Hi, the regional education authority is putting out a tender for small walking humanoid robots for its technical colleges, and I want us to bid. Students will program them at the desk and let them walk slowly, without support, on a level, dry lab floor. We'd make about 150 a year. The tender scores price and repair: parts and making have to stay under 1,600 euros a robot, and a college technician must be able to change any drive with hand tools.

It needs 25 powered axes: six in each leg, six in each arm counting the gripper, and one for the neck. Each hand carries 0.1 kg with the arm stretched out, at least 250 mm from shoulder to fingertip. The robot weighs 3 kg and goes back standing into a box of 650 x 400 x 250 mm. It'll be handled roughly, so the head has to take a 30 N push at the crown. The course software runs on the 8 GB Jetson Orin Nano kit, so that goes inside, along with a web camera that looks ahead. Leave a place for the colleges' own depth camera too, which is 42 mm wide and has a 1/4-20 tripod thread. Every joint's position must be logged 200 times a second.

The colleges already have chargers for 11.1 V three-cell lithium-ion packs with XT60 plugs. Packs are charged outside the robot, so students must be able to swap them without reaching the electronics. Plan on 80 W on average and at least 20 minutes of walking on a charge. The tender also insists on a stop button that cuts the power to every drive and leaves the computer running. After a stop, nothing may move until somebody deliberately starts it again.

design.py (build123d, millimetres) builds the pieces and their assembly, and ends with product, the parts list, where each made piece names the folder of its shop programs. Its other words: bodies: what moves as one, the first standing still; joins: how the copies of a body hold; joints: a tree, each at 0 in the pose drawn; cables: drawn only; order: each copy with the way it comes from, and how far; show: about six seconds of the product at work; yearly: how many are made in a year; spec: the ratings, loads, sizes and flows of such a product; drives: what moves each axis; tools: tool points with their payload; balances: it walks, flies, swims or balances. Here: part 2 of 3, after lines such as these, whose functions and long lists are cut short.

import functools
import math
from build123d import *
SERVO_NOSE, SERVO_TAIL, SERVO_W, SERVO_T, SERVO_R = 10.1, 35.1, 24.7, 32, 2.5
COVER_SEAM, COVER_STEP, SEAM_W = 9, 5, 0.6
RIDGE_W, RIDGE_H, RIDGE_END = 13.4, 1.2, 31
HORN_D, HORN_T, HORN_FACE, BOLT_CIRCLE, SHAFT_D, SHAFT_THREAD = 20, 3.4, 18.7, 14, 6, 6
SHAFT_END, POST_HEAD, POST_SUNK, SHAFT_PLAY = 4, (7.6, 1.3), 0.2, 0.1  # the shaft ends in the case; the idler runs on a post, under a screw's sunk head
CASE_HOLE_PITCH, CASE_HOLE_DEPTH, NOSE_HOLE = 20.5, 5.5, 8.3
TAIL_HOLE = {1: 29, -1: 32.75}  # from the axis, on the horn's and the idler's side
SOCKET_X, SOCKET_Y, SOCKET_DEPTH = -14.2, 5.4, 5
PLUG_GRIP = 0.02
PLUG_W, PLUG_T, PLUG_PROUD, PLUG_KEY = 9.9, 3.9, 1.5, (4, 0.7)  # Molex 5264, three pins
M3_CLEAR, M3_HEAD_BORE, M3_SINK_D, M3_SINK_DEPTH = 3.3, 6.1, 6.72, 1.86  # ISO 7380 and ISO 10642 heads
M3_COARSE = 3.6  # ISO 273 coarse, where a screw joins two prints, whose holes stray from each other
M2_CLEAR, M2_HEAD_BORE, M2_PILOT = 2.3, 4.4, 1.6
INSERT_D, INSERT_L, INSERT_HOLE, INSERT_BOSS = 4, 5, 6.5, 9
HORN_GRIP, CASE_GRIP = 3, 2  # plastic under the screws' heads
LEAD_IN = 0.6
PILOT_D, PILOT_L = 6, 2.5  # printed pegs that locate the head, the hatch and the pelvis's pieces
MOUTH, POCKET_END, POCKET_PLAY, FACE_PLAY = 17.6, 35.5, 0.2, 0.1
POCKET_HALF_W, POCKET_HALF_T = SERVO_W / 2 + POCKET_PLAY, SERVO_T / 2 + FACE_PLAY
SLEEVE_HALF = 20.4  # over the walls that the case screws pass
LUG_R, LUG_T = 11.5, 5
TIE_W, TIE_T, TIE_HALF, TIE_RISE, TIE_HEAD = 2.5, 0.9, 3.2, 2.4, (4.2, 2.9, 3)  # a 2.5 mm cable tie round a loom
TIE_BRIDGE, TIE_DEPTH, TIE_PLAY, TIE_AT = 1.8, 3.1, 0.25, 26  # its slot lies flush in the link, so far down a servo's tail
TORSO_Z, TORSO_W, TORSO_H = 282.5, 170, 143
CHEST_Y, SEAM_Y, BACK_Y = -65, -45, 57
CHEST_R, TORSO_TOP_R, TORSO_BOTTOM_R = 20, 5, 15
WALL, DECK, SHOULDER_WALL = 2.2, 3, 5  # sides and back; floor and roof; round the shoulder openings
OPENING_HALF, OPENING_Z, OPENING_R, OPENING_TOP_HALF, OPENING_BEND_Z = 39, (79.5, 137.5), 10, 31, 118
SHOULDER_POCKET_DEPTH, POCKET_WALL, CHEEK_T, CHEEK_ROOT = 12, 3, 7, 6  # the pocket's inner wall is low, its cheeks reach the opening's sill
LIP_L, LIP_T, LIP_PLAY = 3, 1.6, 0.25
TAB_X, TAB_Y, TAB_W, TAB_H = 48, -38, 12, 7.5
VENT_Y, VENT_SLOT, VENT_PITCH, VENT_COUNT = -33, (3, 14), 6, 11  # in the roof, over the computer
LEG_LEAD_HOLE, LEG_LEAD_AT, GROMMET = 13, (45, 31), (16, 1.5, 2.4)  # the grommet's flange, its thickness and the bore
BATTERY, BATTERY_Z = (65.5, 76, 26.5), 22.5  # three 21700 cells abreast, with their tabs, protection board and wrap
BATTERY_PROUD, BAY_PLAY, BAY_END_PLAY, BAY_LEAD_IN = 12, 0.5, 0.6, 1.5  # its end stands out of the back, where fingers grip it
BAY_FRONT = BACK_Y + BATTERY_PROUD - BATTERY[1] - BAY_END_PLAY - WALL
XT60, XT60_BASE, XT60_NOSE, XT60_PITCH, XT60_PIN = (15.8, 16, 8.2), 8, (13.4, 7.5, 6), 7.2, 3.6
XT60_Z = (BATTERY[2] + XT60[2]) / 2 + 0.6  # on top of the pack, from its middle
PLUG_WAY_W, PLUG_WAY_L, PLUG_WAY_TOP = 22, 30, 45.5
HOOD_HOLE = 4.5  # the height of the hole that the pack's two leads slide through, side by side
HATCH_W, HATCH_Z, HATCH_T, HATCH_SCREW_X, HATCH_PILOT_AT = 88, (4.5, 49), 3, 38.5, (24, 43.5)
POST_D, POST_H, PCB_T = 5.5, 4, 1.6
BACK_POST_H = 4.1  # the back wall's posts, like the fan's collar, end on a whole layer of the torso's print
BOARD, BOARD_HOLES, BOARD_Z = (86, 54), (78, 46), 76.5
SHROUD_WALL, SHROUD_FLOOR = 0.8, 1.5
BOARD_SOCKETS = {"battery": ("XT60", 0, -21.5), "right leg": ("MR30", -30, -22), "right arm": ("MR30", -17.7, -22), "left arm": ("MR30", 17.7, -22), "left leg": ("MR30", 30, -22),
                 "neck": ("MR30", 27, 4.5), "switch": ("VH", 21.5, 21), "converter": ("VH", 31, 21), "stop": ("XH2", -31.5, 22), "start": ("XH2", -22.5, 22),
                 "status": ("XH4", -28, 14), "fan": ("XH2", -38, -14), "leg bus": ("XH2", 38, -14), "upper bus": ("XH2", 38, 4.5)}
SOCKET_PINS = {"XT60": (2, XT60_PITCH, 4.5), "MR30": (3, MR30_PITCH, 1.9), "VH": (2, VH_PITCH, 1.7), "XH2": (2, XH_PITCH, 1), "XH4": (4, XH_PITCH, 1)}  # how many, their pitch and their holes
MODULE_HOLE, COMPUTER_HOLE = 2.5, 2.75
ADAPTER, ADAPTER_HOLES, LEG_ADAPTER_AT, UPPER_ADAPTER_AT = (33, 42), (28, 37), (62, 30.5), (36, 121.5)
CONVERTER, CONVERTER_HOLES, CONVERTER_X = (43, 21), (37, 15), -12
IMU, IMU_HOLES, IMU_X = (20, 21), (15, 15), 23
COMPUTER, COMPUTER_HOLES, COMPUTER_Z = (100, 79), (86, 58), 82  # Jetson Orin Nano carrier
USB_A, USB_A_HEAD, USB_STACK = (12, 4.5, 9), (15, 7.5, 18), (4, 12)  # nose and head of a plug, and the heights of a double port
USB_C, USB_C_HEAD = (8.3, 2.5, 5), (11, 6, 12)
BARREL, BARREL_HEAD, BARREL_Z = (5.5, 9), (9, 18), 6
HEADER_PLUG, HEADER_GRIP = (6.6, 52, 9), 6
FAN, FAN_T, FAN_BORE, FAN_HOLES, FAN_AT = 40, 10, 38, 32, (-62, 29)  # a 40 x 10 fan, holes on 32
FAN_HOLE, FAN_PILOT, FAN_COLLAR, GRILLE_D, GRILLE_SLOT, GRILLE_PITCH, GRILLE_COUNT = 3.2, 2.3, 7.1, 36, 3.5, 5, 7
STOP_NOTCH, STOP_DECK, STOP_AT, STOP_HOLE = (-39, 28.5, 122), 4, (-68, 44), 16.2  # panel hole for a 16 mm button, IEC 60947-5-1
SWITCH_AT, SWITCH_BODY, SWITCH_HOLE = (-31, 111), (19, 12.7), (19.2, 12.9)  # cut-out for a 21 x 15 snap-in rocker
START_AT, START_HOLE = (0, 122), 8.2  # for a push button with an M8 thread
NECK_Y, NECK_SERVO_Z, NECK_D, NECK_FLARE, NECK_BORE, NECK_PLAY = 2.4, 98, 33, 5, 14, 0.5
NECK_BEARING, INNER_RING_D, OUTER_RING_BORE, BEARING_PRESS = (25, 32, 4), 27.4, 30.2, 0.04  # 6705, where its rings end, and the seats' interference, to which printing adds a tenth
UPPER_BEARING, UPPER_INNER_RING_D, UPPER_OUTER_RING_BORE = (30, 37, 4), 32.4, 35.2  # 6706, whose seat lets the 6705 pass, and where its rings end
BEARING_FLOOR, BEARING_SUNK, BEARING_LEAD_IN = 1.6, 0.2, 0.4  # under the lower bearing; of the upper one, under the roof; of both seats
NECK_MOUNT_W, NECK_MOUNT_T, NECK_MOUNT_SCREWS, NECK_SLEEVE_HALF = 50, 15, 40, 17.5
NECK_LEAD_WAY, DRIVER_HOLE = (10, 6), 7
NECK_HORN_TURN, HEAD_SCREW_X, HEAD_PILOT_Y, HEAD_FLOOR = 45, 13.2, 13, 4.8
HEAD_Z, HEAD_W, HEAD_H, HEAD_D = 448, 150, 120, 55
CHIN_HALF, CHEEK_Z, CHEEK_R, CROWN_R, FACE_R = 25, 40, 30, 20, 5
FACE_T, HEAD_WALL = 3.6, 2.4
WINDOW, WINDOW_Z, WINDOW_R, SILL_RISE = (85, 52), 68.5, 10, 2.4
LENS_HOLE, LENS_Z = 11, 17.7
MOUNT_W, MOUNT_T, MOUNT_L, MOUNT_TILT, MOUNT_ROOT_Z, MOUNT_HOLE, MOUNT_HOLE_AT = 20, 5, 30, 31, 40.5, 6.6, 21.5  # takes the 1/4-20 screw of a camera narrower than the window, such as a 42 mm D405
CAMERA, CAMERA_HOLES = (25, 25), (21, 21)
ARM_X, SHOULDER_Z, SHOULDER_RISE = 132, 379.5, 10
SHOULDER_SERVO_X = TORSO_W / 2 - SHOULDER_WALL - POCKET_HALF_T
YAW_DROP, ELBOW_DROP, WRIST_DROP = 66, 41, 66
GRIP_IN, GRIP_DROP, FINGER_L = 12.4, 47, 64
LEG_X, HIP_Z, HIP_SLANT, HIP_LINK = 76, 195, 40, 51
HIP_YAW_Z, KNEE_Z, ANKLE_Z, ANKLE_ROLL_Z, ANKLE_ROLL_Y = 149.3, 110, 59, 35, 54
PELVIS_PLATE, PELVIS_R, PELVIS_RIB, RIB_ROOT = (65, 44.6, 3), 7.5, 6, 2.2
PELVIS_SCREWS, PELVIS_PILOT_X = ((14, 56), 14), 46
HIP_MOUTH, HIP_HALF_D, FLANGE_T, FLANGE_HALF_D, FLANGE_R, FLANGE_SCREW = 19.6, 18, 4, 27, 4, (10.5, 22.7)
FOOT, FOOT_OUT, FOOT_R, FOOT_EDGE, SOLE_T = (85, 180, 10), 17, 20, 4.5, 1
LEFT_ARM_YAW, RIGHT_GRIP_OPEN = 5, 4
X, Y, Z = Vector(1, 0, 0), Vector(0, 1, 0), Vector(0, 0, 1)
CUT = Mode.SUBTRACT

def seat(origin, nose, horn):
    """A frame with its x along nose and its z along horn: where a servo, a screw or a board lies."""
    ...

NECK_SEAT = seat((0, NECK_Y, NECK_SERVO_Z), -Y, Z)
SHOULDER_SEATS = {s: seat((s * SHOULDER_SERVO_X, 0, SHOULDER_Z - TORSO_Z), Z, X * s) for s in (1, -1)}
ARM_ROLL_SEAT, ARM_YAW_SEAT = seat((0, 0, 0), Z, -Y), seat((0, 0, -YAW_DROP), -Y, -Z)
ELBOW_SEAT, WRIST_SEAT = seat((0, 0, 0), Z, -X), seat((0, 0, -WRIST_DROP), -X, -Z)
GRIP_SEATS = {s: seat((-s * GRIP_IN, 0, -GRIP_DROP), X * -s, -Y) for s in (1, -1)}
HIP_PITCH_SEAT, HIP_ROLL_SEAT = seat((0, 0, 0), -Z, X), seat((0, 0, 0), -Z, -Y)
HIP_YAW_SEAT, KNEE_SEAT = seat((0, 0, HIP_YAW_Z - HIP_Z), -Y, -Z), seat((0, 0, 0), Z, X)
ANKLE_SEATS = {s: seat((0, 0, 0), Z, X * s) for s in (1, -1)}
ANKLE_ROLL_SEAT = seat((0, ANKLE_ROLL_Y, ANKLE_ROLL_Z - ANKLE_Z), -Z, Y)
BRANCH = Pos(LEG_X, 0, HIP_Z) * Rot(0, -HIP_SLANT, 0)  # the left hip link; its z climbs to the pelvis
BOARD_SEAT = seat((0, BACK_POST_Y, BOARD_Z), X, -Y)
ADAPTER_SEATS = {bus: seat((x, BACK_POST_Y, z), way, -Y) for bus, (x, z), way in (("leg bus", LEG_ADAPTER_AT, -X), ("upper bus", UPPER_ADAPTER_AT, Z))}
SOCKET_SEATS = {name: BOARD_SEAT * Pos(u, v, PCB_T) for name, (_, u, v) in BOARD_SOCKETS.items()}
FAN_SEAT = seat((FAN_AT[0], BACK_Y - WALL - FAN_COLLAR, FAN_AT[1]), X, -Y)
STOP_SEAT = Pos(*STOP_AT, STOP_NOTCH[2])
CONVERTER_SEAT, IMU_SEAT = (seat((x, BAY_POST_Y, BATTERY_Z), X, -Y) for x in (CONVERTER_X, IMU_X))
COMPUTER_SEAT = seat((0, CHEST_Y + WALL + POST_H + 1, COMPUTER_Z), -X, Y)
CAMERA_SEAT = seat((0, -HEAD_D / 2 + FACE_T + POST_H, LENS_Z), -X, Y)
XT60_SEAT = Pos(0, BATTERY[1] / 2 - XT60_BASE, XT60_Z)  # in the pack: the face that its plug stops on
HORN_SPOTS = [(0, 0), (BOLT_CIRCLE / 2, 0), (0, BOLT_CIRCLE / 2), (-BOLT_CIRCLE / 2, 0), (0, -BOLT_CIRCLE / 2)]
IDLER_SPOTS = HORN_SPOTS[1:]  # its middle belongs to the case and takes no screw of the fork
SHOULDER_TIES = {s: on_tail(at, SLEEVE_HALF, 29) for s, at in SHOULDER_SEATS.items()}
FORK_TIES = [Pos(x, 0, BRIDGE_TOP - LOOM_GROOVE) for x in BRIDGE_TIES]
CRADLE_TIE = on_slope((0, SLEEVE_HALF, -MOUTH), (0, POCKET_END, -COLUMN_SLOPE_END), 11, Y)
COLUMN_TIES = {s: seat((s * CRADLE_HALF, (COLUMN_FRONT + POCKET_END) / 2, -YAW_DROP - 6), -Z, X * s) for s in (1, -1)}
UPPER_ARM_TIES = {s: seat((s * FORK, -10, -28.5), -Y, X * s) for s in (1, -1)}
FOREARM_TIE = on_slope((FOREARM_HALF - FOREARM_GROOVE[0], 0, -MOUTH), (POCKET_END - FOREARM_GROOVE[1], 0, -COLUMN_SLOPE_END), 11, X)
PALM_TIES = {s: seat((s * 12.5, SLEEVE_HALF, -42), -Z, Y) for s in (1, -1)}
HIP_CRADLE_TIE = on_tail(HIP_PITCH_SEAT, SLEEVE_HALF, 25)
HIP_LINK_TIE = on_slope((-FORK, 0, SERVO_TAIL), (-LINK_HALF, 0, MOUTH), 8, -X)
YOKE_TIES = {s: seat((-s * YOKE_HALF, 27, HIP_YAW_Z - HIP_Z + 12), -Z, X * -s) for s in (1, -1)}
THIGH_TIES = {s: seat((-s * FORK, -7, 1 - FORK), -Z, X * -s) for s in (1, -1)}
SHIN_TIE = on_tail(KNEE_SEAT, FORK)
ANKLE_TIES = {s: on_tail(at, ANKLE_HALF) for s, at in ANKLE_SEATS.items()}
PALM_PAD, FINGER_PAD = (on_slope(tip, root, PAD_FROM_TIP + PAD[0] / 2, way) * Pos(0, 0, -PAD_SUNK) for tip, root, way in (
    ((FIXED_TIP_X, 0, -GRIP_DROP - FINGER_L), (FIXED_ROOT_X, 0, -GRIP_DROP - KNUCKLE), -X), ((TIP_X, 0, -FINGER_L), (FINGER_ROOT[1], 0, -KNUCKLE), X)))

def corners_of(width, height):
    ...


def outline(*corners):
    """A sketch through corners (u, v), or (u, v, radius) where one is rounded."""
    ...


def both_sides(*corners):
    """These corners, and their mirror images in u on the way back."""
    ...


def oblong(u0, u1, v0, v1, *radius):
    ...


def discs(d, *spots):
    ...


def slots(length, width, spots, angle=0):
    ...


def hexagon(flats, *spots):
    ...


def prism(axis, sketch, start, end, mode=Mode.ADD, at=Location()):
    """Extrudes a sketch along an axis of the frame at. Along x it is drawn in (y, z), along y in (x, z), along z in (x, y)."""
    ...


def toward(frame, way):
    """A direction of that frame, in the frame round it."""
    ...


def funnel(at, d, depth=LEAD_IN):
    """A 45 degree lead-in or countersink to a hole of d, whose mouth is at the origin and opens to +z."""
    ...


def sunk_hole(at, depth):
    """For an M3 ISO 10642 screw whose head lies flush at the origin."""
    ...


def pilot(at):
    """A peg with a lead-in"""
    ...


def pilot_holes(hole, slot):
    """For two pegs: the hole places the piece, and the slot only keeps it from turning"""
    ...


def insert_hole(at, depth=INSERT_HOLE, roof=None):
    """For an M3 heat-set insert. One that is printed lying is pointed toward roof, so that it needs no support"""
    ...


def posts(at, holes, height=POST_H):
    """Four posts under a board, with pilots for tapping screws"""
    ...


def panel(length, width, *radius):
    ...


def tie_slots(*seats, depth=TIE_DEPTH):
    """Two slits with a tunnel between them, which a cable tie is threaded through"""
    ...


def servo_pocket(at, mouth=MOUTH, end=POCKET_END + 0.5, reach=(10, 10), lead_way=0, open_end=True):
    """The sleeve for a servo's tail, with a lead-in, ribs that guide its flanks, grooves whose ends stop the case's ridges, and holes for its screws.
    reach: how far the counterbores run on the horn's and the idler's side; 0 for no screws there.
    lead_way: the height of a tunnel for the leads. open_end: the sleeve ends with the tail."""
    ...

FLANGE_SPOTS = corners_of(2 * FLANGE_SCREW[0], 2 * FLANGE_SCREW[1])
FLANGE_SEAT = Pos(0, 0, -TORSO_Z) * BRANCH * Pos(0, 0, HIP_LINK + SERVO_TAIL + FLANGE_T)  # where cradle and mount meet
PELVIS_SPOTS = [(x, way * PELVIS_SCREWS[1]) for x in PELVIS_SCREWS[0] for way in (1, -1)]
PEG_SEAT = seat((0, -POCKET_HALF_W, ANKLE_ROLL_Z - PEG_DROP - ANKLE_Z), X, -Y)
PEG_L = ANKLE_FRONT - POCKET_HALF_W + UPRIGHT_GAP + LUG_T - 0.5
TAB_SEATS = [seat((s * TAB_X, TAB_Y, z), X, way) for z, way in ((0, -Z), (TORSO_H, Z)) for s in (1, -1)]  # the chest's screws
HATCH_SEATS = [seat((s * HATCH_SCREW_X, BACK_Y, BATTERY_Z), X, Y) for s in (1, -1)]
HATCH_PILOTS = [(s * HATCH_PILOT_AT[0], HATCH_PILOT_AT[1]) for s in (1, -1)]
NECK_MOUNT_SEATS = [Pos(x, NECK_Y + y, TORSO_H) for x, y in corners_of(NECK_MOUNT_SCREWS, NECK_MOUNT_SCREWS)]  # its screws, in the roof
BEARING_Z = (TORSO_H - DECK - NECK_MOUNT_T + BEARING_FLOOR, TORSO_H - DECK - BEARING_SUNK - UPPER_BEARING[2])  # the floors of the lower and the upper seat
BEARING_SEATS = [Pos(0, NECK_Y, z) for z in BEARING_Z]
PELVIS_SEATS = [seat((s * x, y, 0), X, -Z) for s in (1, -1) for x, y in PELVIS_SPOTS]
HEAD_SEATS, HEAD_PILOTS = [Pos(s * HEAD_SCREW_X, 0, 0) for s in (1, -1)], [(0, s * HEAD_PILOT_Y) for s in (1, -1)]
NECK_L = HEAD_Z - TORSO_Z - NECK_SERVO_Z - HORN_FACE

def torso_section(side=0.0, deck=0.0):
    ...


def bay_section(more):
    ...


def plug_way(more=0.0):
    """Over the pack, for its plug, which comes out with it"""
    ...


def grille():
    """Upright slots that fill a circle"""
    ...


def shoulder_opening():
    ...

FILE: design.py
def make_torso():
    """A box that is open to the front, with pockets for the shoulders' servos, the battery's bay, the fan's collar and the boards' posts."""
    side, back, pad = TORSO_W / 2, BACK_Y - WALL, TORSO_W / 2 - SHOULDER_WALL
    tail, cheek = SHOULDER_Z - TORSO_Z - SERVO_TAIL, POCKET_HALF_W + CHEEK_T
    inner, sill = SHOULDER_SERVO_X - SLEEVE_HALF, OPENING_Z[0]
    notch_x, notch_y, notch_z = STOP_NOTCH
    with BuildPart() as part:
        prism("y", torso_section(), SEAM_Y, BACK_Y)
        prism("y", torso_section(WALL, DECK), SEAM_Y, back, CUT)
        for s in (1, -1):
            prism("z", outline((s * pad, SEAM_Y + LIP_L + 1), (s * (side - 1), SEAM_Y + LIP_L + 1), (s * (side - 1), back), (s * pad, back)), sill - 6, TORSO_H - DECK)
            prism("x", shoulder_opening(), s * (pad - 1), s * side, CUT)
            # The servo comes in over the pocket's inner wall; the cheeks take its torque, and blend into the side wall
            plan = [(inner, -cheek), (pad - CHEEK_ROOT, -cheek), (side - 1, -cheek - CHEEK_ROOT - SHOULDER_WALL + 1), (side - 1, back), (inner, cheek)]
            prism("z", outline(*[(s * x, y) for x, y in plan]), tail - POCKET_WALL, sill)
            prism("x", oblong(-POCKET_HALF_W, POCKET_HALF_W, tail + SHOULDER_POCKET_DEPTH, sill), s * inner, s * SHOULDER_SERVO_X, CUT)
            servo_pocket(SHOULDER_SEATS[s], mouth=SHOULDER_Z - TORSO_Z - sill, end=SERVO_TAIL, reach=(5, 0))
            tie_slots(SHOULDER_TIES[s])
        # The stop button's notch
        with BuildPart():
            prism("y", torso_section(), notch_y - WALL, BACK_Y)
            prism("x", oblong(notch_y - WALL, BACK_Y, notch_z - STOP_DECK, TORSO_H), -side, notch_x + WALL, Mode.INTERSECT)
        prism("x", oblong(notch_y, BACK_Y, notch_z, TORSO_H), -side, notch_x, CUT)
        prism("z", discs(STOP_HOLE), -STOP_DECK, 0, CUT, STOP_SEAT)
        prism("z", discs(NECK_D + 2 * NECK_PLAY, (0, NECK_Y)), TORSO_H - DECK, TORSO_H, CUT)
        funnel(Pos(0, NECK_Y, TORSO_H), NECK_D + 2 * NECK_PLAY)
        # Battery bay, with the pelvis's inserts in its footing, and the fan's collar
        prism("y", bay_section(BAY_PLAY + WALL), BAY_FRONT, back)
        prism("y", plug_way(WALL), BACK_Y - PLUG_WAY_L - WALL, back)  # the hood, which keeps fingers from the boards
        for x in {s * x for s in (1, -1) for x in PELVIS_SCREWS[0]}:
            prism("y", oblong(x - INSERT_BOSS / 2, x + INSERT_BOSS / 2, DECK, INSERT_HOLE + 2), -PELVIS_SCREWS[1] - INSERT_BOSS / 2, PELVIS_SCREWS[1] + INSERT_BOSS / 2)
        for at in HATCH_SEATS:
            prism("z", discs(INSERT_BOSS), -INSERT_HOLE - 2, 0, at=at)
        prism("z", panel(FAN + 2, FAN, 4), -FAN_COLLAR, 0, at=FAN_SEAT)
        prism("z", discs(FAN_BORE), -FAN_COLLAR, 0, CUT, FAN_SEAT)
        prism("z", discs(FAN_PILOT, *corners_of(FAN_HOLES, FAN_HOLES)), -FAN_COLLAR, 0, CUT, FAN_SEAT)
        prism("y", bay_section(BAY_PLAY), BAY_FRONT + WALL, BACK_Y, CUT)
        loft([Plane.XZ.offset(depth - BACK_Y).location * bay_section(BAY_PLAY + BAY_LEAD_IN - depth) for depth in (0, BAY_LEAD_IN)], ruled=True, mode=CUT)
        prism("y", plug_way(), BACK_Y - PLUG_WAY_L, BACK_Y, CUT)
        prism("y", slots(XT60_PITCH + HOOD_HOLE, HOOD_HOLE, [(0, BATTERY_Z + XT60_Z)]), BACK_Y - PLUG_WAY_L - WALL, BACK_Y - PLUG_WAY_L, CUT)
        for at in PELVIS_SEATS:
            insert_hole(at, roof=-Y)
        for at in HATCH_SEATS:
            insert_hole(at, INSERT_HOLE + 2)
        for s in (1, -1):
            pilot(seat((s * PELVIS_PILOT_X, 0, 0), X, -Z))
        for at in TAB_SEATS + NECK_MOUNT_SEATS:
            sunk_hole(at, DECK)
        for at, holes in ((BOARD_SEAT, BOARD_HOLES), *[(at, ADAPTER_HOLES) for at in ADAPTER_SEATS.values()]):
            posts(at, holes, BACK_POST_H)
        for at, holes in ((CONVERTER_SEAT, CONVERTER_HOLES), (IMU_SEAT, IMU_HOLES)):
            posts(at, holes)
        # Air comes in by the grille and leaves by the roof's vents and the shoulder openings; holes for the switch, start button, hatch's pegs and leg looms
        for opening in (Pos(FAN_AT) * grille(), Pos(SWITCH_AT) * panel(*SWITCH_HOLE), discs(START_HOLE, START_AT), pilot_holes(*HATCH_PILOTS)):
            prism("y", opening, back, BACK_Y, CUT)
        prism("z", slots(VENT_SLOT[1], VENT_SLOT[0], [((k - (VENT_COUNT - 1) / 2) * VENT_PITCH, VENT_Y) for k in range(VENT_COUNT)], 90), TORSO_H - DECK, TORSO_H, CUT)
        prism("z", discs(LEG_LEAD_HOLE, *[(s * LEG_LEAD_AT[0], LEG_LEAD_AT[1]) for s in (1, -1)]), 0, DECK, CUT)
    return part.part


def chest_form(wall=0.0):
    """The chest's rounded body, less a wall."""
    half, front, top, r, open_end = TORSO_W / 2 - wall, CHEST_Y + wall, TORSO_H - wall, CHEST_R - wall, SEAM_Y + 5
    with BuildPart(mode=Mode.PRIVATE) as part:
        prism("z", outline((-half, open_end), (-half, front, r), (half, front, r), (half, open_end)), wall, top)
        fillet([e for e in part.edges().group_by(Axis.Z)[0] if e.center().Y < open_end - 1], TORSO_BOTTOM_R - wall)
        prism("x", outline((front, -1), (open_end, -1), (open_end, top), (front, top, r)), -TORSO_W, TORSO_W, Mode.INTERSECT)
        if not wall:
            mitres = [e for e in part.edges() if e.center().Z > top - r / 2 and abs(e.center().X) > half - r / 2 and e.bounding_box().size.Y > 1]
            fillet(mitres, TORSO_TOP_R)
    return part.part


def make_chest_cover():
    """Closes the torso and carries the computer. A lip locates it, and four tabs take its screws."""
    lip_in = torso_section(WALL + LIP_PLAY + LIP_T, DECK + LIP_PLAY + LIP_T)
    with BuildPart() as part:
        add(chest_form())
        split(bisect_by=Plane.XZ.offset(-SEAM_Y), keep=Keep.TOP)
        with BuildPart(mode=CUT):
            add(chest_form(WALL))
            for at in TAB_SEATS:
                prism("z", oblong(-TAB_W / 2, TAB_W / 2, -TORSO_W / 4, TORSO_W / 4), -DECK - TAB_H, 0, CUT, at)
        with BuildPart():  # lip
            prism("y", torso_section(WALL / 2, WALL / 2), SEAM_Y - LIP_L, SEAM_Y)
            prism("y", torso_section(WALL + LIP_PLAY, DECK + LIP_PLAY), SEAM_Y, SEAM_Y + LIP_L)
            loft([Plane.XZ.offset(LIP_L - SEAM_Y).location * torso_section(WALL - 0.3, WALL - 0.3), Plane.XZ.offset(-SEAM_Y).location * lip_in], ruled=True, mode=CUT)
            prism("y", lip_in, SEAM_Y, SEAM_Y + LIP_L, CUT)
        for at in TAB_SEATS:
            z, way = at.position.Z, -toward(at, Z).Z
            near, far, end = z + way * DECK, z + way * (DECK + TAB_H), TAB_Y + TAB_W / 2
            prism("x", outline((end, near + way * LEAD_IN), (end, far), (SEAM_Y, far), (SEAM_Y, near), (end - LEAD_IN, near)), at.position.X - TAB_W / 2, at.position.X + TAB_W / 2)
            insert_hole(at * Pos(0, 0, -DECK), TAB_H, roof=Y)
        posts(COMPUTER_SEAT, COMPUTER_HOLES, POST_H + 1)
    return part.part


def make_battery_hatch():
    """A cap over the battery's end, which keeps it in the bay"""
    floor = BACK_Y + BATTERY_PROUD
    with BuildPart() as part:
        prism("y", oblong(-HATCH_W / 2, HATCH_W / 2, *HATCH_Z, 5), BACK_Y, floor + WALL)
        chamfer(part.edges().group_by(Axis.Y)[-1], 1)
        for room in (bay_section(BAY_PLAY), plug_way()):
            prism("y", room, BACK_Y, floor, CUT)
        for x, z in HATCH_PILOTS:
            pilot(seat((x, BACK_Y, z), X, -Y))
        for at in HATCH_SEATS:
            prism("z", discs(M3_SINK_D + 0.6), HATCH_T, BATTERY_PROUD + WALL, CUT, at)
            sunk_hole(at * Pos(0, 0, HATCH_T), HATCH_T)
    return part.part


def make_neck_mount():
    """Hangs under the roof and holds the neck's two bearings in line over its servo, which only turns the neck.
    Both go in from above and lie on a floor, against which the neck is pressed in; the roof traps the upper one, and the neck's step the lower"""
    top, half, end = TORSO_H - DECK, NECK_MOUNT_W / 2, NECK_Y + POCKET_END
    under = top - NECK_MOUNT_T
    with BuildPart() as part:
        prism("z", oblong(-half, half, NECK_Y - half, NECK_Y + half, 5), under, top)
        prism("x", outline((NECK_Y + MOUTH, NECK_SERVO_Z - SLEEVE_HALF), (end, NECK_SERVO_Z - SLEEVE_HALF), (end, top), (NECK_Y + MOUTH, top)), -NECK_SLEEVE_HALF, NECK_SLEEVE_HALF)
        prism("z", discs(OUTER_RING_BORE, (0, NECK_Y)), under, top, CUT)
        prism("z", discs(UPPER_OUTER_RING_BORE, (0, NECK_Y)), BEARING_Z[0] + NECK_BEARING[2], top, CUT)
        for at, d, depth in zip(BEARING_SEATS, (NECK_BEARING[1], UPPER_BEARING[1]), (NECK_BEARING[2], UPPER_BEARING[2] + BEARING_SUNK)):
            prism("z", discs(d - BEARING_PRESS), 0, depth, CUT, at)
            funnel(at * Pos(0, 0, depth), d - BEARING_PRESS, BEARING_LEAD_IN)
        servo_pocket(NECK_SEAT, reach=(TORSO_H - NECK_SERVO_Z, 5))
        for at in NECK_MOUNT_SEATS:
            insert_hole(at * Pos(0, 0, -DECK))
    return part.part


def make_neck():
    """A hollow column through the bearings, on the neck servo's horn, drawn about the head's chin. The head is pegged and screwed to its flange."""
    r, flare, floor, horn = NECK_D / 2, NECK_FLARE, -NECK_L + HORN_GRIP, Rot(0, 0, NECK_HORN_TURN)
    journal, upper = ((bearing[0] + BEARING_PRESS) / 2 for bearing in (NECK_BEARING, UPPER_BEARING))
    step, shoulder = (TORSO_Z - HEAD_Z + z + bearing[2] + NECK_PLAY for z, bearing in zip(BEARING_Z, (NECK_BEARING, UPPER_BEARING)))  # over each inner ring it widens at 45 degrees
    stem, land = journal - POCKET_PLAY, TORSO_Z - HEAD_Z + BEARING_Z[0]  # it stops on the horn, and below the bearings it is thinner and passes freely
    with BuildPart() as part:
        section = outline((0, -NECK_L), (stem - LEAD_IN, -NECK_L), (stem, LEAD_IN - NECK_L), (stem, land - LEAD_IN), (journal, land), (journal, step), (upper, step + upper - journal),
                          (upper, shoulder), (r, shoulder + r - upper), (r, -0.8, flare - 0.8), (r + flare, -0.8), (r + flare, 0), (0, 0))
        revolve(Plane.XZ.location * section, Axis.Z)
        prism("z", discs(NECK_BORE), floor, 0, CUT)
        prism("z", discs(M3_HEAD_BORE, *HORN_SPOTS), floor, 0, CUT, horn)
        prism("z", discs(M3_CLEAR, *HORN_SPOTS), -NECK_L, floor, CUT, horn)
        prism("y", oblong(-NECK_LEAD_WAY[0] / 2, NECK_LEAD_WAY[0] / 2, floor, floor + NECK_LEAD_WAY[1], 1), -r, 0, CUT)  # the camera lead's way
        for at in HEAD_SEATS:
            insert_hole(at)
        for x, y in HEAD_PILOTS:
            pilot(Pos(x, y))
    return part.part


def head_section(wall=0.0, floor=0.0):
    slope = math.atan2(CHEEK_Z, HEAD_W / 2 - CHIN_HALF)
    rise = wall / math.cos(slope)
    chin, half = CHIN_HALF + (floor - rise) / math.tan(slope), HEAD_W / 2 - wall
    side = [(chin, floor), (half, rise + (half - CHIN_HALF) * math.tan(slope), CHEEK_R - wall), (half, HEAD_H - wall, CROWN_R - wall)]
    return outline(*both_sides(*side))


def make_head():
    """A frame that is open behind, with a window, a hole for the lens and a tilted camera tab."""
    face, inside, (width, height) = -HEAD_D / 2, -HEAD_D / 2 + FACE_T, WINDOW
    window = lambda rise: oblong(-width / 2, width / 2, WINDOW_Z - height / 2 + rise, WINDOW_Z + height / 2, WINDOW_R)
    tab = Pos(0, inside, MOUNT_ROOT_Z) * Rot(MOUNT_TILT, 0, 0)
    with BuildPart() as part:
        prism("y", head_section(), face, HEAD_D / 2)
        fillet(part.edges().group_by(Axis.Y)[0], FACE_R)
        prism("y", head_section(HEAD_WALL, HEAD_FLOOR), inside, HEAD_D / 2, CUT)
        loft([Plane.XZ.offset(-y).location * window(rise) for y, rise in ((face, 0), (inside, SILL_RISE))], ruled=True, mode=CUT)
        prism("z", oblong(-MOUNT_W / 2, MOUNT_W / 2, -MOUNT_T * 0.7, MOUNT_L), -MOUNT_T, 0, at=tab)
        prism("x", oblong(inside - 0.5, inside + 2.5, MOUNT_ROOT_Z - 1, MOUNT_ROOT_Z + 1.5), -MOUNT_W / 2, MOUNT_W / 2)  # fills the crease at its root
        prism("z", discs(MOUNT_HOLE, (0, MOUNT_HOLE_AT)), -MOUNT_T, 0, CUT, tab)
        prism("y", discs(LENS_HOLE, (0, LENS_Z)), face, inside, CUT)
        posts(CAMERA_SEAT, CAMERA_HOLES)
        # The floor's holes for the camera's lead and for the neck's pegs and screws
        prism("z", discs(NECK_BORE), 0, HEAD_FLOOR, CUT)
        prism("z", pilot_holes(*HEAD_PILOTS), 0, PILOT_L + 0.4, CUT)
        for at in HEAD_SEATS:
            prism("z", discs(M3_COARSE), 0, HEAD_FLOOR, CUT, at)
            prism("z", discs(DRIVER_HOLE), HEAD_H - HEAD_WALL, HEAD_H, CUT, at)  # the driver's way through the crown
    return part.part


def make_power_board():
    """The start and stop circuit, two switches in series for the servo rail, and a fuse and a socket for each of the five looms"""
    with BuildPart() as part:
        with BuildSketch():
            RectangleRounded(*BOARD, 2)
            with GridLocations(*BOARD_HOLES, 2, 2):
                Circle(1.1, mode=CUT)
            for kind, u, v in BOARD_SOCKETS.values():
                count, pitch, hole = SOCKET_PINS[kind]
                with Locations((u, v)), GridLocations(pitch, 0, count, 1):
                    Circle(hole / 2, mode=CUT)
        extrude(amount=PCB_T)
    return part.part


# ---------------------------------------------------------------- bought parts

POST_TOP = HORN_FACE - POST_SUNK - POST_HEAD[1]


def make_servo_case(hole=M2_PILOT):
    """Holds motor, four gear stages of 345 to 1, control board, encoder and the output shaft's bearings. Behind stands the idler's post with its screw."""
    plan = lambda less: oblong(less - SERVO_TAIL, SERVO_NOSE - less, less - SERVO_W / 2, SERVO_W / 2 - less, SERVO_R - less)
    face, recess = SERVO_T / 2, HORN_FACE - HORN_T - 0.4
    with BuildPart() as part:
        prism("z", plan(0), -face, COVER_SEAM)
        prism("z", plan(SEAM_W), COVER_SEAM, COVER_SEAM + SEAM_W)
        prism("z", plan(0), COVER_SEAM + SEAM_W, face)
        for side, start in ((1, -LUG_R), (-1, -MOUTH)):
            edge = side * SERVO_W / 2
            prism("z", oblong(-COVER_STEP - SEAM_W, -COVER_STEP, edge - SEAM_W, edge + SEAM_W), COVER_SEAM, face, CUT)
            prism("z", oblong(-RIDGE_END, start, -RIDGE_W / 2, RIDGE_W / 2), side * face, side * (face + RIDGE_H))
            prism("z", discs(HORN_D + 0.6), side * recess, side * face, CUT)
            spots = [(-x, way * CASE_HOLE_PITCH / 2) for x in (NOSE_HOLE, TAIL_HOLE[side]) for way in (1, -1)]
            prism("z", discs(hole, *spots), side * face, side * (face - CASE_HOLE_DEPTH), CUT)
        prism("z", discs(SHAFT_D + SHAFT_PLAY), SHAFT_END - SHAFT_PLAY, face, CUT)
        prism("z", discs(SHAFT_D), -POST_TOP, -recess)
        prism("z", discs(POST_HEAD[0]), POST_SUNK - HORN_FACE, -POST_TOP)
        prism("z", hexagon(2), POST_SUNK - HORN_FACE, -POST_TOP, CUT)
        for at in SOCKETS:
            prism("z", plug_section(-PLUG_GRIP), 0, SOCKET_DEPTH + 1, CUT, at)
    return part.part


def make_servo_output():
    """Splined shaft with its aluminium horn."""
    with BuildPart() as part:
        prism("z", discs(SHAFT_D), SHAFT_END, HORN_FACE)
        prism("z", discs(HORN_D), HORN_FACE - HORN_T, HORN_FACE)
        chamfer(part.edges().group_by(Axis.Z)[-1], 0.3)
        prism("z", discs(3, *IDLER_SPOTS), HORN_FACE - HORN_T, HORN_FACE, CUT)
        prism("z", discs(3), HORN_FACE - SHAFT_THREAD, HORN_FACE, CUT)
    return part.part


def make_servo_idler():
    """The aluminium disc that spins free on the case's post."""
    with BuildPart() as part:
        prism("z", discs(HORN_D), -HORN_FACE, HORN_T - HORN_FACE)
        chamfer(part.edges().group_by(Axis.Z)[0], 0.3)
        prism("z", discs(3, *IDLER_SPOTS), -HORN_FACE, HORN_T - HORN_FACE, CUT)
        prism("z", discs(SHAFT_D + SHAFT_PLAY), -HORN_FACE, HORN_T - HORN_FACE, CUT)
        prism("z", discs(POST_HEAD[0] + 2 * POCKET_PLAY), -HORN_FACE, SHAFT_PLAY - POST_TOP, CUT)
    return part.part


HORN_THREADS, IDLER_THREADS = ([{"male": False, "d": 3, "pitch": 0.5, "from": [x, y, side * HORN_FACE], "to": [x, y, side * (HORN_FACE - (HORN_T if x or y else SHAFT_THREAD))]} for x, y in spots]
                               for side, spots in ((1, HORN_SPOTS), (-1, IDLER_SPOTS)))
CASE_THREADS = [{"male": False, "d": 2, "pitch": 0.4, "from": [-x, way * CASE_HOLE_PITCH / 2, side * SERVO_T / 2], "to": [-x, way * CASE_HOLE_PITCH / 2, side * (SERVO_T / 2 - CASE_HOLE_DEPTH)]}
                for side, x in TAIL_HOLE.items() for way in (1, -1)]  # in the hip roll servo's metal case
SOCKETS = [seat((SOCKET_X, way * SOCKET_Y, SOCKET_DEPTH - SERVO_T / 2), X, -Z) for way in (1, -1)]  # their floors


def plug_section(more=0.0):
    t, w, (key_w, key_t) = PLUG_T / 2 + more, PLUG_W / 2 + more, PLUG_KEY
    return outline((t, -w), (t, w), (-t, w), (-t, key_w / 2), (-t - key_t, key_w / 2), (-t - key_t, -key_w / 2), (-t, -key_w / 2), (-t, -w))


def make_servo_plug():
    with BuildPart() as part:
        prism("z", plug_section(), 0, SOCKET_DEPTH + PLUG_PROUD)
    return part.part


def module(size, holes, parts, hole=MODULE_HOLE):
    """A bought board with its larger parts, each (x, y, length, width, height)"""
    with BuildPart() as part:
        prism("z", oblong(-size[0] / 2, size[0] / 2, -size[1] / 2, size[1] / 2, 1.5), 0, PCB_T)
        prism("z", discs(hole, *corners_of(*holes)), 0, PCB_T, CUT)
        for x, y, length, width, height in parts:
            with Locations((x, y, PCB_T)):
                Box(length, width, height, align=(Align.CENTER, Align.CENTER, Align.MIN))
    return part.part


COMPUTER_PORTS = {"power": (-33, -33, 9, 14, 11), "display": (-18, -33, 17, 14, 7), "usb 1": (-1, -31.5, 14, 17, 15.5), "usb 2": (15, -31.5, 14, 17, 15.5),
                  "network": (31, -31.5, 15, 17, 13.5), "header": (46, 0, 5, 48, 8.5)}
ADAPTER_PORTS = {"usb": (0, 8, 10, 4.5, 6), "bus": (0, -17, 11.5, 6.6, 6)}


def port_mouth(port, height):
    """A frame at the mouth of one of the computer's ports, with z pointing out of it."""
    x, y, _, width, _ = COMPUTER_PORTS[port]
    return seat((x, y - width / 2, PCB_T + height), X, -Y)


def port_top(port, turn=0):
    x, y, _, _, height = port
    return Pos(x, y, PCB_T + height) * Rot(0, 0, turn)


POWER_PORT = port_mouth("power", BARREL_Z)
USB_PORTS = {"leg bus": port_mouth("usb 1", USB_STACK[0]), "upper bus": port_mouth("usb 1", USB_STACK[1]), "camera": port_mouth("usb 2", USB_STACK[0])}
HEADER_SEAT = port_top(COMPUTER_PORTS["header"]) * Pos(0, 0, -HEADER_GRIP)
ADAPTER_USB, ADAPTER_SOCKET = port_top(ADAPTER_PORTS["usb"]), port_top(ADAPTER_PORTS["bus"], 90) * Pos(0, 0, -SOCKET_DEPTH)


def tight(length, width):
    """The mouth that grips a plug's nose."""
    return panel(length - 2 * PLUG_GRIP, width - 2 * PLUG_GRIP)


def make_computer():
    fan_y, fan_top = 12, PCB_T + 28
    with BuildPart() as part:
        add(module(COMPUTER, COMPUTER_HOLES, [*COMPUTER_PORTS.values(), (0, fan_y, 70, 45, 8), (0, fan_y, 60, 40, 28)], COMPUTER_HOLE))
        with Locations((0, fan_y, fan_top)):
            Cylinder(18, 14, mode=CUT)
            Cylinder(8, 7, align=(Align.CENTER, Align.CENTER, Align.MAX))
        prism("z", discs(BARREL[0] - 2 * PLUG_GRIP), -BARREL[1], 0, CUT, POWER_PORT)
        for at in USB_PORTS.values():
            prism("z", tight(*USB_A[:2]), -USB_A[2], 0, CUT, at)
    return part.part

def make_bus_adapter():
    with BuildPart() as part:
        add(module(ADAPTER, ADAPTER_HOLES, [*ADAPTER_PORTS.values(), (0, -4, 5, 5, 1.2)]))
        prism("z", tight(*USB_C[:2]), -USB_C[2], 0, CUT, ADAPTER_USB)
        prism("z", plug_section(-PLUG_GRIP), 0, SOCKET_DEPTH, CUT, ADAPTER_SOCKET)
    return part.part


def usb_plug(nose, head):
    with BuildPart() as part:
        prism("z", panel(*nose[:2]), -nose[2], 0)
        prism("z", panel(*head[:2], 1.5), 0, head[2])
    return part.part


def make_barrel_plug():
    with BuildPart() as part:
        prism("z", discs(BARREL[0]), -BARREL[1], 0)
        prism("z", discs(BARREL_HEAD[0]), 0, BARREL_HEAD[1])
    return part.part


def make_header_plug():
    with BuildPart() as part:
        prism("z", panel(*HEADER_PLUG[:2]), 0, HEADER_PLUG[2])
        prism("z", tight(*COMPUTER_PORTS["header"][2:4]), 0, HEADER_GRIP, CUT)
    return part.part


def make_fan():
    """Its rotor is drawn as the hub on its struts"""
    with BuildPart() as part:
        prism("z", panel(FAN, FAN, 4), 0, FAN_T)
        prism("z", discs(FAN_BORE), 0, FAN_T, CUT)
        prism("z", discs(FAN_HOLE, *corners_of(FAN_HOLES, FAN_HOLES)), 0, FAN_T, CUT)
        prism("z", discs(FAN_BORE / 2), 1, FAN_T)
        for angle in (0, 90):
            prism("z", slots(FAN_BORE + 1, 2, [(0, 0)], angle), FAN_T - 2, FAN_T)
    return part.part


def make_converter():
    return module(CONVERTER, CONVERTER_HOLES, [(0, 0, 12, 12, 7), (12, 0, 7, 10, 8), (-12, 0, 7, 10, 8)])


def make_inertial_sensor():
    return module(IMU, IMU_HOLES, [(0, -2, 5, 4, 1.2), (0, 8, 7, 4, 3)])


def make_camera():
    with BuildPart() as part:
        add(module(CAMERA, CAMERA_HOLES, [(0, 4, 9, 4, 3)], M2_CLEAR))
        prism("z", discs(LENS_HOLE - 1), -POST_H - FACE_T + 1, 0)
        prism("z", discs(LENS_HOLE / 2), -POST_H - FACE_T, -POST_H - FACE_T + 1.5, CUT)
    return part.part


def keyed_section(width, height):
    """Keyed by two bevels on its minus side."""
    w, h, bevel = width / 2, height / 2, height / 4
    return outline((w, -h), (w, h), (bevel - w, h), (-w, h - bevel), (-w, bevel - h), (bevel - w, -h))


def make_battery():
    """It is taken out to be charged, on a balance charger"""
    with BuildPart() as part:
        Box(*BATTERY)
        fillet(part.edges().filter_by(Axis.Y), 4)
        prism("y", oblong(-XT60[0] / 2, XT60[0] / 2, BATTERY[2] / 2 - XT60_Z, XT60[2] / 2), 0, XT60_BASE, at=XT60_SEAT)
        prism("y", keyed_section(XT60_NOSE[0], XT60_NOSE[2]), -XT60_NOSE[1], 0, at=XT60_SEAT)
    return part.part


def make_battery_plug():
    """The shell; its two pins are the ends of its leads"""
    with BuildPart() as part:
        prism("y", keyed_section(XT60[0], XT60[2]), -XT60[1], 0)
        prism("y", keyed_section(XT60_NOSE[0] - 2 * PLUG_GRIP, XT60_NOSE[2] - 2 * PLUG_GRIP), -XT60_NOSE[1] - 0.5, 0, CUT)
        prism("y", discs(XT60_PIN, (XT60_PITCH / 2, 0), (-XT60_PITCH / 2, 0)), -XT60[1], 0, CUT)
    return part.part


def board_socket(length, width, height, _):
    """A keyed shroud, soldered to the power board; its pins are left off"""
    wall = 2 * (SHROUD_WALL + PLUG_GRIP)
    with BuildPart() as part:
        prism("z", keyed_section(length, width), 0, height)
        prism("z", keyed_section(length - wall, width - wall), SHROUD_FLOOR, height, CUT)
    return part.part


def board_plug(length, width, height, head):
    """Drawn as it sits in its socket."""
    with BuildPart() as part:
        prism("z", keyed_section(length - 2 * SHROUD_WALL, width - 2 * SHROUD_WALL), SHROUD_FLOOR, height)
        prism("z", keyed_section(length, width), height, height + head)
    return part.part


def make_cable_tie():
    """Drawn as tied."""
    length, thick, height = TIE_HEAD
    with BuildPart() as part:
        prism("x", oblong(-TIE_HALF - TIE_T, TIE_HALF + TIE_T, -TIE_BRIDGE - TIE_T, TIE_RISE + TIE_T, TIE_T), -TIE_W / 2, TIE_W / 2)
        prism("x", oblong(-TIE_HALF, TIE_HALF, -TIE_BRIDGE, TIE_RISE), -TIE_W / 2, TIE_W / 2, CUT)
        prism("x", oblong(TIE_HALF, TIE_HALF + thick, TIE_RISE + TIE_T - height, TIE_RISE + TIE_T), -length / 2, length / 2)
    return part.part


def turned(*section):
    """A round part from its half section (radius, z)."""
    with BuildPart() as part:
        revolve(Plane.XZ.location * outline(*section), Axis.Z)
    return part.part


def ring(bore, outside, width):
    """One ring of a neck bearing; the balls and seals are drawn with the outer one"""
    return turned((bore / 2, 0), (outside / 2, 0), (outside / 2, width), (bore / 2, width))


STOP_THREAD, STOP_BODY, START_THREAD, START_BODY = (16, 1, 10), 28, (8, 1, 8), 12


def make_stop_button():
    r, length = STOP_THREAD[0] / 2, STOP_THREAD[2]
    return turned((0, -STOP_BODY), (r - 0.7, -STOP_BODY), (r - 0.7, -length), (r, -length), (r, 0), (11, 0), (11, 4), (7, 4), (7, 11), (14.5, 11), (14.5, 20.5, 4), (0, 20.5))


def make_start_button():
    r, length = START_THREAD[0] / 2, START_THREAD[2]
    return turned((0, -START_BODY), (r - 0.75, -START_BODY), (r - 0.75, -length), (r, -length), (r, 0), (5.5, 0), (5.5, 1.5), (2.8, 1.5), (2.8, 3), (0, 3))


def hex_nut(d, flats, height):
    with BuildPart() as part:
        with BuildSketch():
            RegularPolygon(flats / 2, 6, major_radius=False)
            Circle(d / 2, mode=CUT)
        extrude(amount=height)
    return part.part


def make_grommet():
    flange, thick, bore = GROMMET[0] / 2, GROMMET[1], GROMMET[2] / 2
    waist = LEG_LEAD_HOLE / 2
    return turned((bore, -thick), (flange, -thick), (flange, 0), (waist, 0), (waist, DECK), (flange, DECK), (waist, DECK + thick), (bore, DECK + thick))


def make_switch():
    """Its two sprung catches are left off"""
    with BuildPart() as part:
        prism("z", oblong(-3.9, 3.9, -2.4, 2.4), -17.1, -11)
        prism("z", oblong(-SWITCH_BODY[0] / 2, SWITCH_BODY[0] / 2, -SWITCH_BODY[1] / 2, SWITCH_BODY[1] / 2), -11, 0)
        prism("z", oblong(-10.5, 10.5, -7.5, 7.5), 0, 2)
        prism("y", outline((-8.3, 2), (8.3, 2), (8.3, 5.1), (-8.3, 3.1)), -5, 5)
    return part.part


def screw(length, shank, head, key, key_depth):
    """shank, head: their half sections. key: the recess that the driver enters."""
    top = head[-1][1]
    with BuildPart() as part:
        add(turned((0, -length), *shank, *head, (0, top)))
        prism("z", key, top - key_depth, top, CUT)
    return part.part


def make_button_screw(length):
    return screw(length, [(1.15, -length), (1.5, 0.35 - length), (1.5, 0)], [(2.85, 0), (2.85, 0.3), (2.3, 1.05), (1.3, 1.65)], hexagon(2), 1.1)


def make_sunk_screw(length):
    return screw(length, [(1.2, -length), (1.5, 0.3 - length), (1.5, -M3_SINK_DEPTH)], [(M3_SINK_D / 2, 0)], hexagon(2), 1.1)


def make_tapping_screw(d, length):
    r = d / 2
    cross = slots(d, d / 4, [(0, 0)]) + slots(d, d / 4, [(0, 0)], 90)
    return screw(length, [(0.2 * r, -length), (r, 0.8 * d - length), (r, 0)], [(1.9 * r, 0), (1.9 * r, 0.95 * r), (1.3 * r, 1.65 * r)], cross, 0.9 * r)


def make_pan_screw(length):
    cross = slots(2, 0.5, [(0, 0)]) + slots(2, 0.5, [(0, 0)], 90)
    return screw(length, [(0.75, -length), (1, 0.25 - length), (1, 0)], [(2, 0), (2, 0.7), (1.2, 1.6)], cross, 0.9)


def make_insert(length):
    return turned((1.5, 0), (INSERT_D / 2, 0), (INSERT_D / 2, -length), (1.5, -length))


# ---------------------------------------------------------------- the robot, joint by joint

places, bodies, joins, joints, drives, servos = {}, {"torso": []}, [], [], [], {}
ties = {}
# Rated and stall torque (N m) and speed (degrees a second) at 12 V, and the screws that the case takes. The drives are listed at the pack's 11.1 V.
SERVO_KINDS = {"Servo": (0.98, 2.9, 270, "Tapping screw"), "Hip roll servo": (1.57, 4.9, 450, "Case screw")}
SERVO_VOLTS, PACK_VOLTS = 12, 11.1
# On one leg the hip's roll holds 2.6 N m upright and 1.8 leaning over it, 0.8 rms in walking; its stronger servo still gives 3.9 on an empty pack of 9.6 V.
# Ranges are the controller's. The torso's opening bounds the shoulder's pitch, the upper arm's apron the elbow, the hip yoke's column the knee.


def copy_of(piece, at, body):
    places.setdefault(piece, []).append(at)
    bodies.setdefault(body, []).append(name := f"{piece}-{len(places[piece])}")
    return name


def numbers(vector):
    return [round(v, 4) + 0.0 for v in vector]


def put(names, way=None, travel=None):
    step = {"put": names if isinstance(names, list) else [names]}
    return [{**step, "from": numbers(way), "travel": travel} if way is not None else step]


def group(name, steps, way, travel):
    return [{"group": name, "steps": steps}, *put("@" + name, way, travel)]


def fasten(piece, frames, body, travel=30):
    """Screws or nuts that go in together, each against its frame's z."""
    return put([copy_of(piece, at, body) for at in frames], toward(frames[0], Z), travel)


def inserts(frames, host, body, piece="Insert"):
    steps = fasten(piece, frames, body)
    joins.extend([name, host, "press"] for name in steps[0]["put"])  # melted in, and held by their knurls
    return steps


def plug_in(piece, at, socket, body="torso", travel=12):
    name = copy_of(piece, at, body)
    joins.append([name, socket, "press"])  # plugged in by hand
    return put(name, toward(at, Z), travel)


def latest(piece):
    return f"{piece}-{len(places[piece])}"


def board(piece, at, holes, body, path=None):
    name = copy_of(piece, at, body)
    return ([{"put": [name], "path": path}] if path else put(name, toward(at, Z), 110)) + board_screws(at, holes, body)


def board_screws(at, holes, body):
    return fasten("Tapping screw", [at * Pos(x, y, PCB_T) for x, y in corners_of(*holes)], body)


def tie(name, at, link, body):
    """A cable tie that holds a loom to that link."""
    ties[name] = (body, at, copy_of("Cable tie", at, body))
    joins.append([ties[name][2], link, "tie"])


def pad(at, finger, body):
    name = copy_of("Finger pad", at, body)
    joins.append([name, finger, "glue"])
    return put(name, toward(at, Z), 5)


class Servo:
    """One axis. The case lies in a pocket of the body holder, and the body forked is screwed to horn and idler. sockets: the ways toward those that take a plug."""

    def __init__(self, joint, at, holder, forked, on, axis, limits, sockets, turn=0, after=None, kind="Servo", idler=True):
        self.joint, self.at, self.holder, self.forked, self.horn = joint, at, holder, forked, at * Rot(0, 0, turn)
        self.case, self.output = copy_of(f"{kind} case", at, holder), copy_of(f"{kind} output", self.horn, forked)
        self.idlers = [copy_of(f"{kind} idler", self.horn, forked)] if idler else []
        self.sockets = [max((at * socket for socket in SOCKETS), key=lambda socket: socket.position.dot(way)) for way in sockets]
        self.plugs = [step for socket in self.sockets for step in plug_in("Servo plug", socket, self.case, holder)]
        joints.append({"name": joint, "type": "hinge", "on": on, "moves": forked if on == holder else holder, "at": numbers(at.position), "axis": numbers(axis), "range": list(limits),
                       **({"after": after} if after else {})})
        rated, stall, speed, self.screw = SERVO_KINDS[kind]
        drives.append({"joint": joint, "by": [self.case, self.output], "rated": rated, "peak": round(stall * PACK_VOLTS / SERVO_VOLTS, 2), "speed": round(speed * PACK_VOLTS / SERVO_VOLTS)})
        servos[joint] = self

    def plugged(self):
        return put([self.case, self.output, *self.idlers]) + self.plugs

    def case_screws(self, sides=(1, -1)):
        return [step for side in sides for step in fasten(
            self.screw, [self.at * seat((-TAIL_HOLE[side], way * CASE_HOLE_PITCH / 2, side * (SERVO_T / 2 + CASE_GRIP)), X, Z * side) for way in (1, -1)], self.holder)]

    def into_pocket(self):
        return group(self.joint + " servo", self.plugged(), toward(self.at, X), 60) + self.case_screws()

    def horn_screws(self):
        return [step for side, holes in ((1, HORN_SPOTS), (-1, IDLER_SPOTS)) if side > 0 or self.idlers for step in fasten(
            "Horn screw", [self.horn * seat((x, y, side * (HORN_FACE + HORN_GRIP)), X, Z * side) for x, y in holes], self.forked)]


def sided(s):
    """The side's name, the half turn of the pieces that both sides share, and the mirror image of a left joint's axis."""
    return "left" if s > 0 else "right", Rot(0, 0, 0 if s > 0 else 180), lambda axis: Vector(axis.X, s * axis.Y, s * axis.Z)


TORSO = Pos(0, 0, TORSO_Z)
HEAD = Pos(0, NECK_Y, HEAD_Z)


def arm(s):
    """Steps for the shoulder, which goes in through the chest, and for the arm that is hung on it."""
    side, turn, mirrored = sided(s)
    shoulder, cradle, upper, forearm, palm, finger = (f"{side} {link}" for link in ("shoulder", "shoulder cradle", "upper arm", "forearm", "palm", "finger"))
    yawed, opened = (LEFT_ARM_YAW, 0) if s > 0 else (0, RIGHT_GRIP_OPEN)
    at_cradle = Pos(s * ARM_X, 0, SHOULDER_Z + SHOULDER_RISE)
    at_upper = at_cradle * Pos(0, 0, -YAW_DROP) * Rot(0, 0, yawed)
    at_forearm = at_upper * Pos(0, 0, -ELBOW_DROP) * turn
    at_palm = at_upper * Pos(0, 0, -ELBOW_DROP - WRIST_DROP)
    at_finger = at_palm * Pos(-s * GRIP_IN, 0, -GRIP_DROP) * turn * Rot(0, opened, 0)
    arm_out, arm_ahead = {f"{side} shoulder roll": 30}, {f"{side} shoulder pitch": 60}  # the hanging hand lies beside the thigh
    pitch = Servo(f"{side} shoulder pitch", TORSO * SHOULDER_SEATS[s], "torso", shoulder, "torso", -X, (-90, 90), [Y])
    roll = Servo(f"{side} shoulder roll", at_cradle * ARM_ROLL_SEAT, cradle, shoulder, shoulder, mirrored(-Y), (-10, 120), [X * -s], after=arm_ahead)
    yaw = Servo(f"{side} arm yaw", at_cradle * ARM_YAW_SEAT, cradle, upper, cradle, mirrored(Z), (-90 - yawed, 90 - yawed), [X * -s], turn=-yawed, after=arm_out)
    elbow = Servo(f"{side} elbow", at_forearm * ELBOW_SEAT, forearm, upper, upper, toward(at_upper, -X), (-90, 75), [Y])  # the rear socket, which the upper arm's lug never covers
    wrist = Servo(f"{side} wrist", at_forearm * WRIST_SEAT, forearm, palm, forearm, mirrored(Z), (-90, 90), [-Y], after=arm_out)
    grip = Servo(f"{side} gripper", at_palm * GRIP_SEATS[s], palm, finger, palm, toward(at_palm, Y * s), (-opened, 60 - opened), [-Z], turn=opened, after=arm_out)
    lift, at_fork = SHOULDER_POCKET_DEPTH + 0.5, Pos(s * SHOULDER_SERVO_X, 0, SHOULDER_Z) * turn
    inside = [{"group": shoulder, "steps": pitch.plugged() + put(copy_of("Shoulder fork", at_fork, shoulder), Z, 45) + pitch.horn_screws()},
              {"put": ["@" + shoulder], "path": [[0, 0, lift], [-s * (SHOULDER_SERVO_X + 1), 0, 0], [0, -80, 0]]}, *pitch.case_screws((1,))]
    hand, claw = copy_of(f"{side.title()} palm", at_palm, palm), copy_of("Finger", at_finger, finger)
    lower = (put(copy_of("Forearm", at_forearm, forearm)) + wrist.into_pocket()
             + put(hand, toward(at_forearm, -X), 50) + wrist.horn_screws() + pad(at_palm * turn * PALM_PAD, hand, palm) + grip.into_pocket()
             + group(finger, put(claw) + pad(at_finger * FINGER_PAD, claw, finger), -Z, 80) + grip.horn_screws() + elbow.into_pocket())
    whole = (put(copy_of("Shoulder cradle", at_cradle, cradle)) + yaw.into_pocket()
             + put(copy_of("Upper arm", at_upper, upper), toward(at_upper, -Y), 45) + yaw.horn_screws() + roll.into_pocket()
             + group(forearm, lower, -Z, 30) + elbow.horn_screws())
    for name, at, link, body in (("chest", TORSO * SHOULDER_TIES[s], "Torso-1", "torso"), ("inner bridge", at_fork * FORK_TIES[0], latest("Shoulder fork"), shoulder),
                                 ("outer bridge", at_fork * FORK_TIES[1], latest("Shoulder fork"), shoulder), ("cradle", at_cradle * CRADLE_TIE, latest("Shoulder cradle"), cradle),
                                 ("column", at_cradle * COLUMN_TIES[s], latest("Shoulder cradle"), cradle), ("upper arm", at_upper * UPPER_ARM_TIES[s], latest("Upper arm"), upper),
                                 ("forearm", at_forearm * FOREARM_TIE, latest("Forearm"), forearm), ("palm", at_palm * PALM_TIES[s], hand, palm)):
        tie(f"{side} {name}", at, link, body)
    return inside, group(f"{side} arm", whole, -Z, 40) + roll.horn_screws()


def leg(s):
    """Steps for half of the pelvis, and for the leg that is hung on it."""
    side, turn, mirrored = sided(s)
    link, yoke, thigh, shin, ankle, foot = (f"{side} {name}" for name in ("hip link", "hip yoke", "thigh", "shin", "ankle", "foot"))
    at_link = turn * BRANCH
    at_cradle, up = at_link * Pos(0, 0, HIP_LINK), toward(at_link, Z)
    at_yoke, at_thigh, at_shin, at_ankle, at_foot = (Pos(s * LEG_X, 0, z) for z in (HIP_Z, HIP_YAW_Z, KNEE_Z, ANKLE_Z, 0))
    pitch = Servo(f"{side} hip pitch", at_cradle * HIP_PITCH_SEAT, "torso", link, "torso", mirrored(toward(BRANCH, -X)), (-60, 60), [Y])
    roll = Servo(f"{side} hip roll", at_link * HIP_ROLL_SEAT, link, yoke, link, mirrored(-Y), (-30, 60), [X * -s, X * s], turn=-HIP_SLANT, after={f"{side} shoulder roll": 90}, kind="Hip roll servo")
    yaw = Servo(f"{side} hip yaw", at_yoke * HIP_YAW_SEAT, yoke, thigh, yoke, mirrored(Z), (-45, 45), [X * s])
    knee = Servo(f"{side} knee", at_shin * turn * KNEE_SEAT, shin, thigh, thigh, X, (-20, 90), [Y])
    ankle_pitch = Servo(f"{side} ankle pitch", at_ankle * ANKLE_SEATS[s], ankle, shin, shin, -X, (-45, 45), [-Y])
    ankle_roll = Servo(f"{side} ankle roll", at_ankle * ANKLE_ROLL_SEAT, ankle, foot, ankle, mirrored(-Y), (-25, 25), [X * -s])
    flange, mount = [TORSO * turn * FLANGE_SEAT * seat((x, y, 0), X, -Z) for x, y in FLANGE_SPOTS], copy_of("Hip mount", TORSO * turn, "torso")
    pelvis = (group(f"{side} hip mount", put(mount) + inserts(flange, mount, "torso", "Flange insert"), -Z, 20)
              + fasten("Sunk screw", [TORSO * turn * seat((x, y, -PELVIS_PLATE[2]), X, -Z) for x, y in PELVIS_SPOTS], "torso")
              + group(f"{side} hip cradle", put(copy_of("Hip cradle", at_cradle, "torso")) + pitch.into_pocket(), -up, 30)
              + fasten("Flange screw", [at * Pos(0, 0, FLANGE_T) for at in flange], "torso"))
    plate, sole = copy_of(f"{side.title()} foot", at_foot, foot), copy_of("Sole", at_foot * Pos(s * FOOT_OUT, 0, 0), foot)
    joins.append([sole, plate, "glue"])
    lower = (put(plate) + put(sole, -Z, 10) + group(ankle_roll.joint + " servo", ankle_roll.plugged(), Z, 40) + ankle_roll.horn_screws()
             + put(copy_of(f"{side.title()} ankle", at_ankle, ankle), Z, 50) + ankle_roll.case_screws()
             + [{"put": [copy_of("Ankle peg", at_ankle * PEG_SEAT, ankle)], "path": [[0, PEG_L + 2, 0], [0, 0, 50]]}] + ankle_pitch.into_pocket()
             + group(shin, put(copy_of("Shin", at_shin * turn, shin)) + knee.into_pocket(), Z, 30) + ankle_pitch.horn_screws())
    whole = (put(copy_of("Hip yoke", at_yoke, yoke)) + yaw.into_pocket() + put(copy_of("Thigh", at_thigh, thigh), -Y, 45) + yaw.horn_screws()
             + group(link, put(copy_of("Hip link", at_link, link)) + roll.into_pocket(), Z, 35) + roll.horn_screws()
             + group(f"{side} lower leg", lower, -Z, 30) + knee.horn_screws())
    for name, at, piece, body in (("hip", at_cradle * HIP_CRADLE_TIE, "Hip cradle", "torso"), ("link", at_link * HIP_LINK_TIE, "Hip link", link), ("yoke", at_yoke * YOKE_TIES[s], "Hip yoke", yoke),
                                  ("thigh", at_thigh * THIGH_TIES[s], "Thigh", thigh), ("shin", at_shin * turn * SHIN_TIE, "Shin", shin), ("ankle", at_ankle * ANKLE_TIES[s], f"{side.title()} ankle", ankle)):
        tie(f"{side} {name}", at, latest(piece), body)
    return pelvis, group(f"{side} leg", whole, -up, 30) + pitch.horn_screws()


def on_back(x, z):
    return TORSO * seat((x, BACK_Y, z), X, Y)


def power_board():
    """The board comes with its sockets soldered on, and is screwed to the back wall."""
    plate, steps, plugs = copy_of("Power board", TORSO * BOARD_SEAT, "torso"), [], []
    for name, (kind, _, _) in BOARD_SOCKETS.items():
        socket = copy_of(f"{kind} socket", TORSO * SOCKET_SEATS[name], "torso")
        joins.append([socket, plate, "solder"])
        steps += put(socket, -Y, 10)
        plugs += plug_in(f"{kind} plug", TORSO * SOCKET_SEATS[name], socket)
    return group("power board", put(plate) + steps, -Y, 110) + board_screws(TORSO * BOARD_SEAT, BOARD_HOLES, "torso") + plugs


def bus_adapter(at):
    return (board("Bus adapter", at, ADAPTER_HOLES, "torso") + plug_in("USB-C plug", at * ADAPTER_USB, latest("Bus adapter"))
            + plug_in("Servo plug", at * ADAPTER_SOCKET, latest("Bus adapter")))
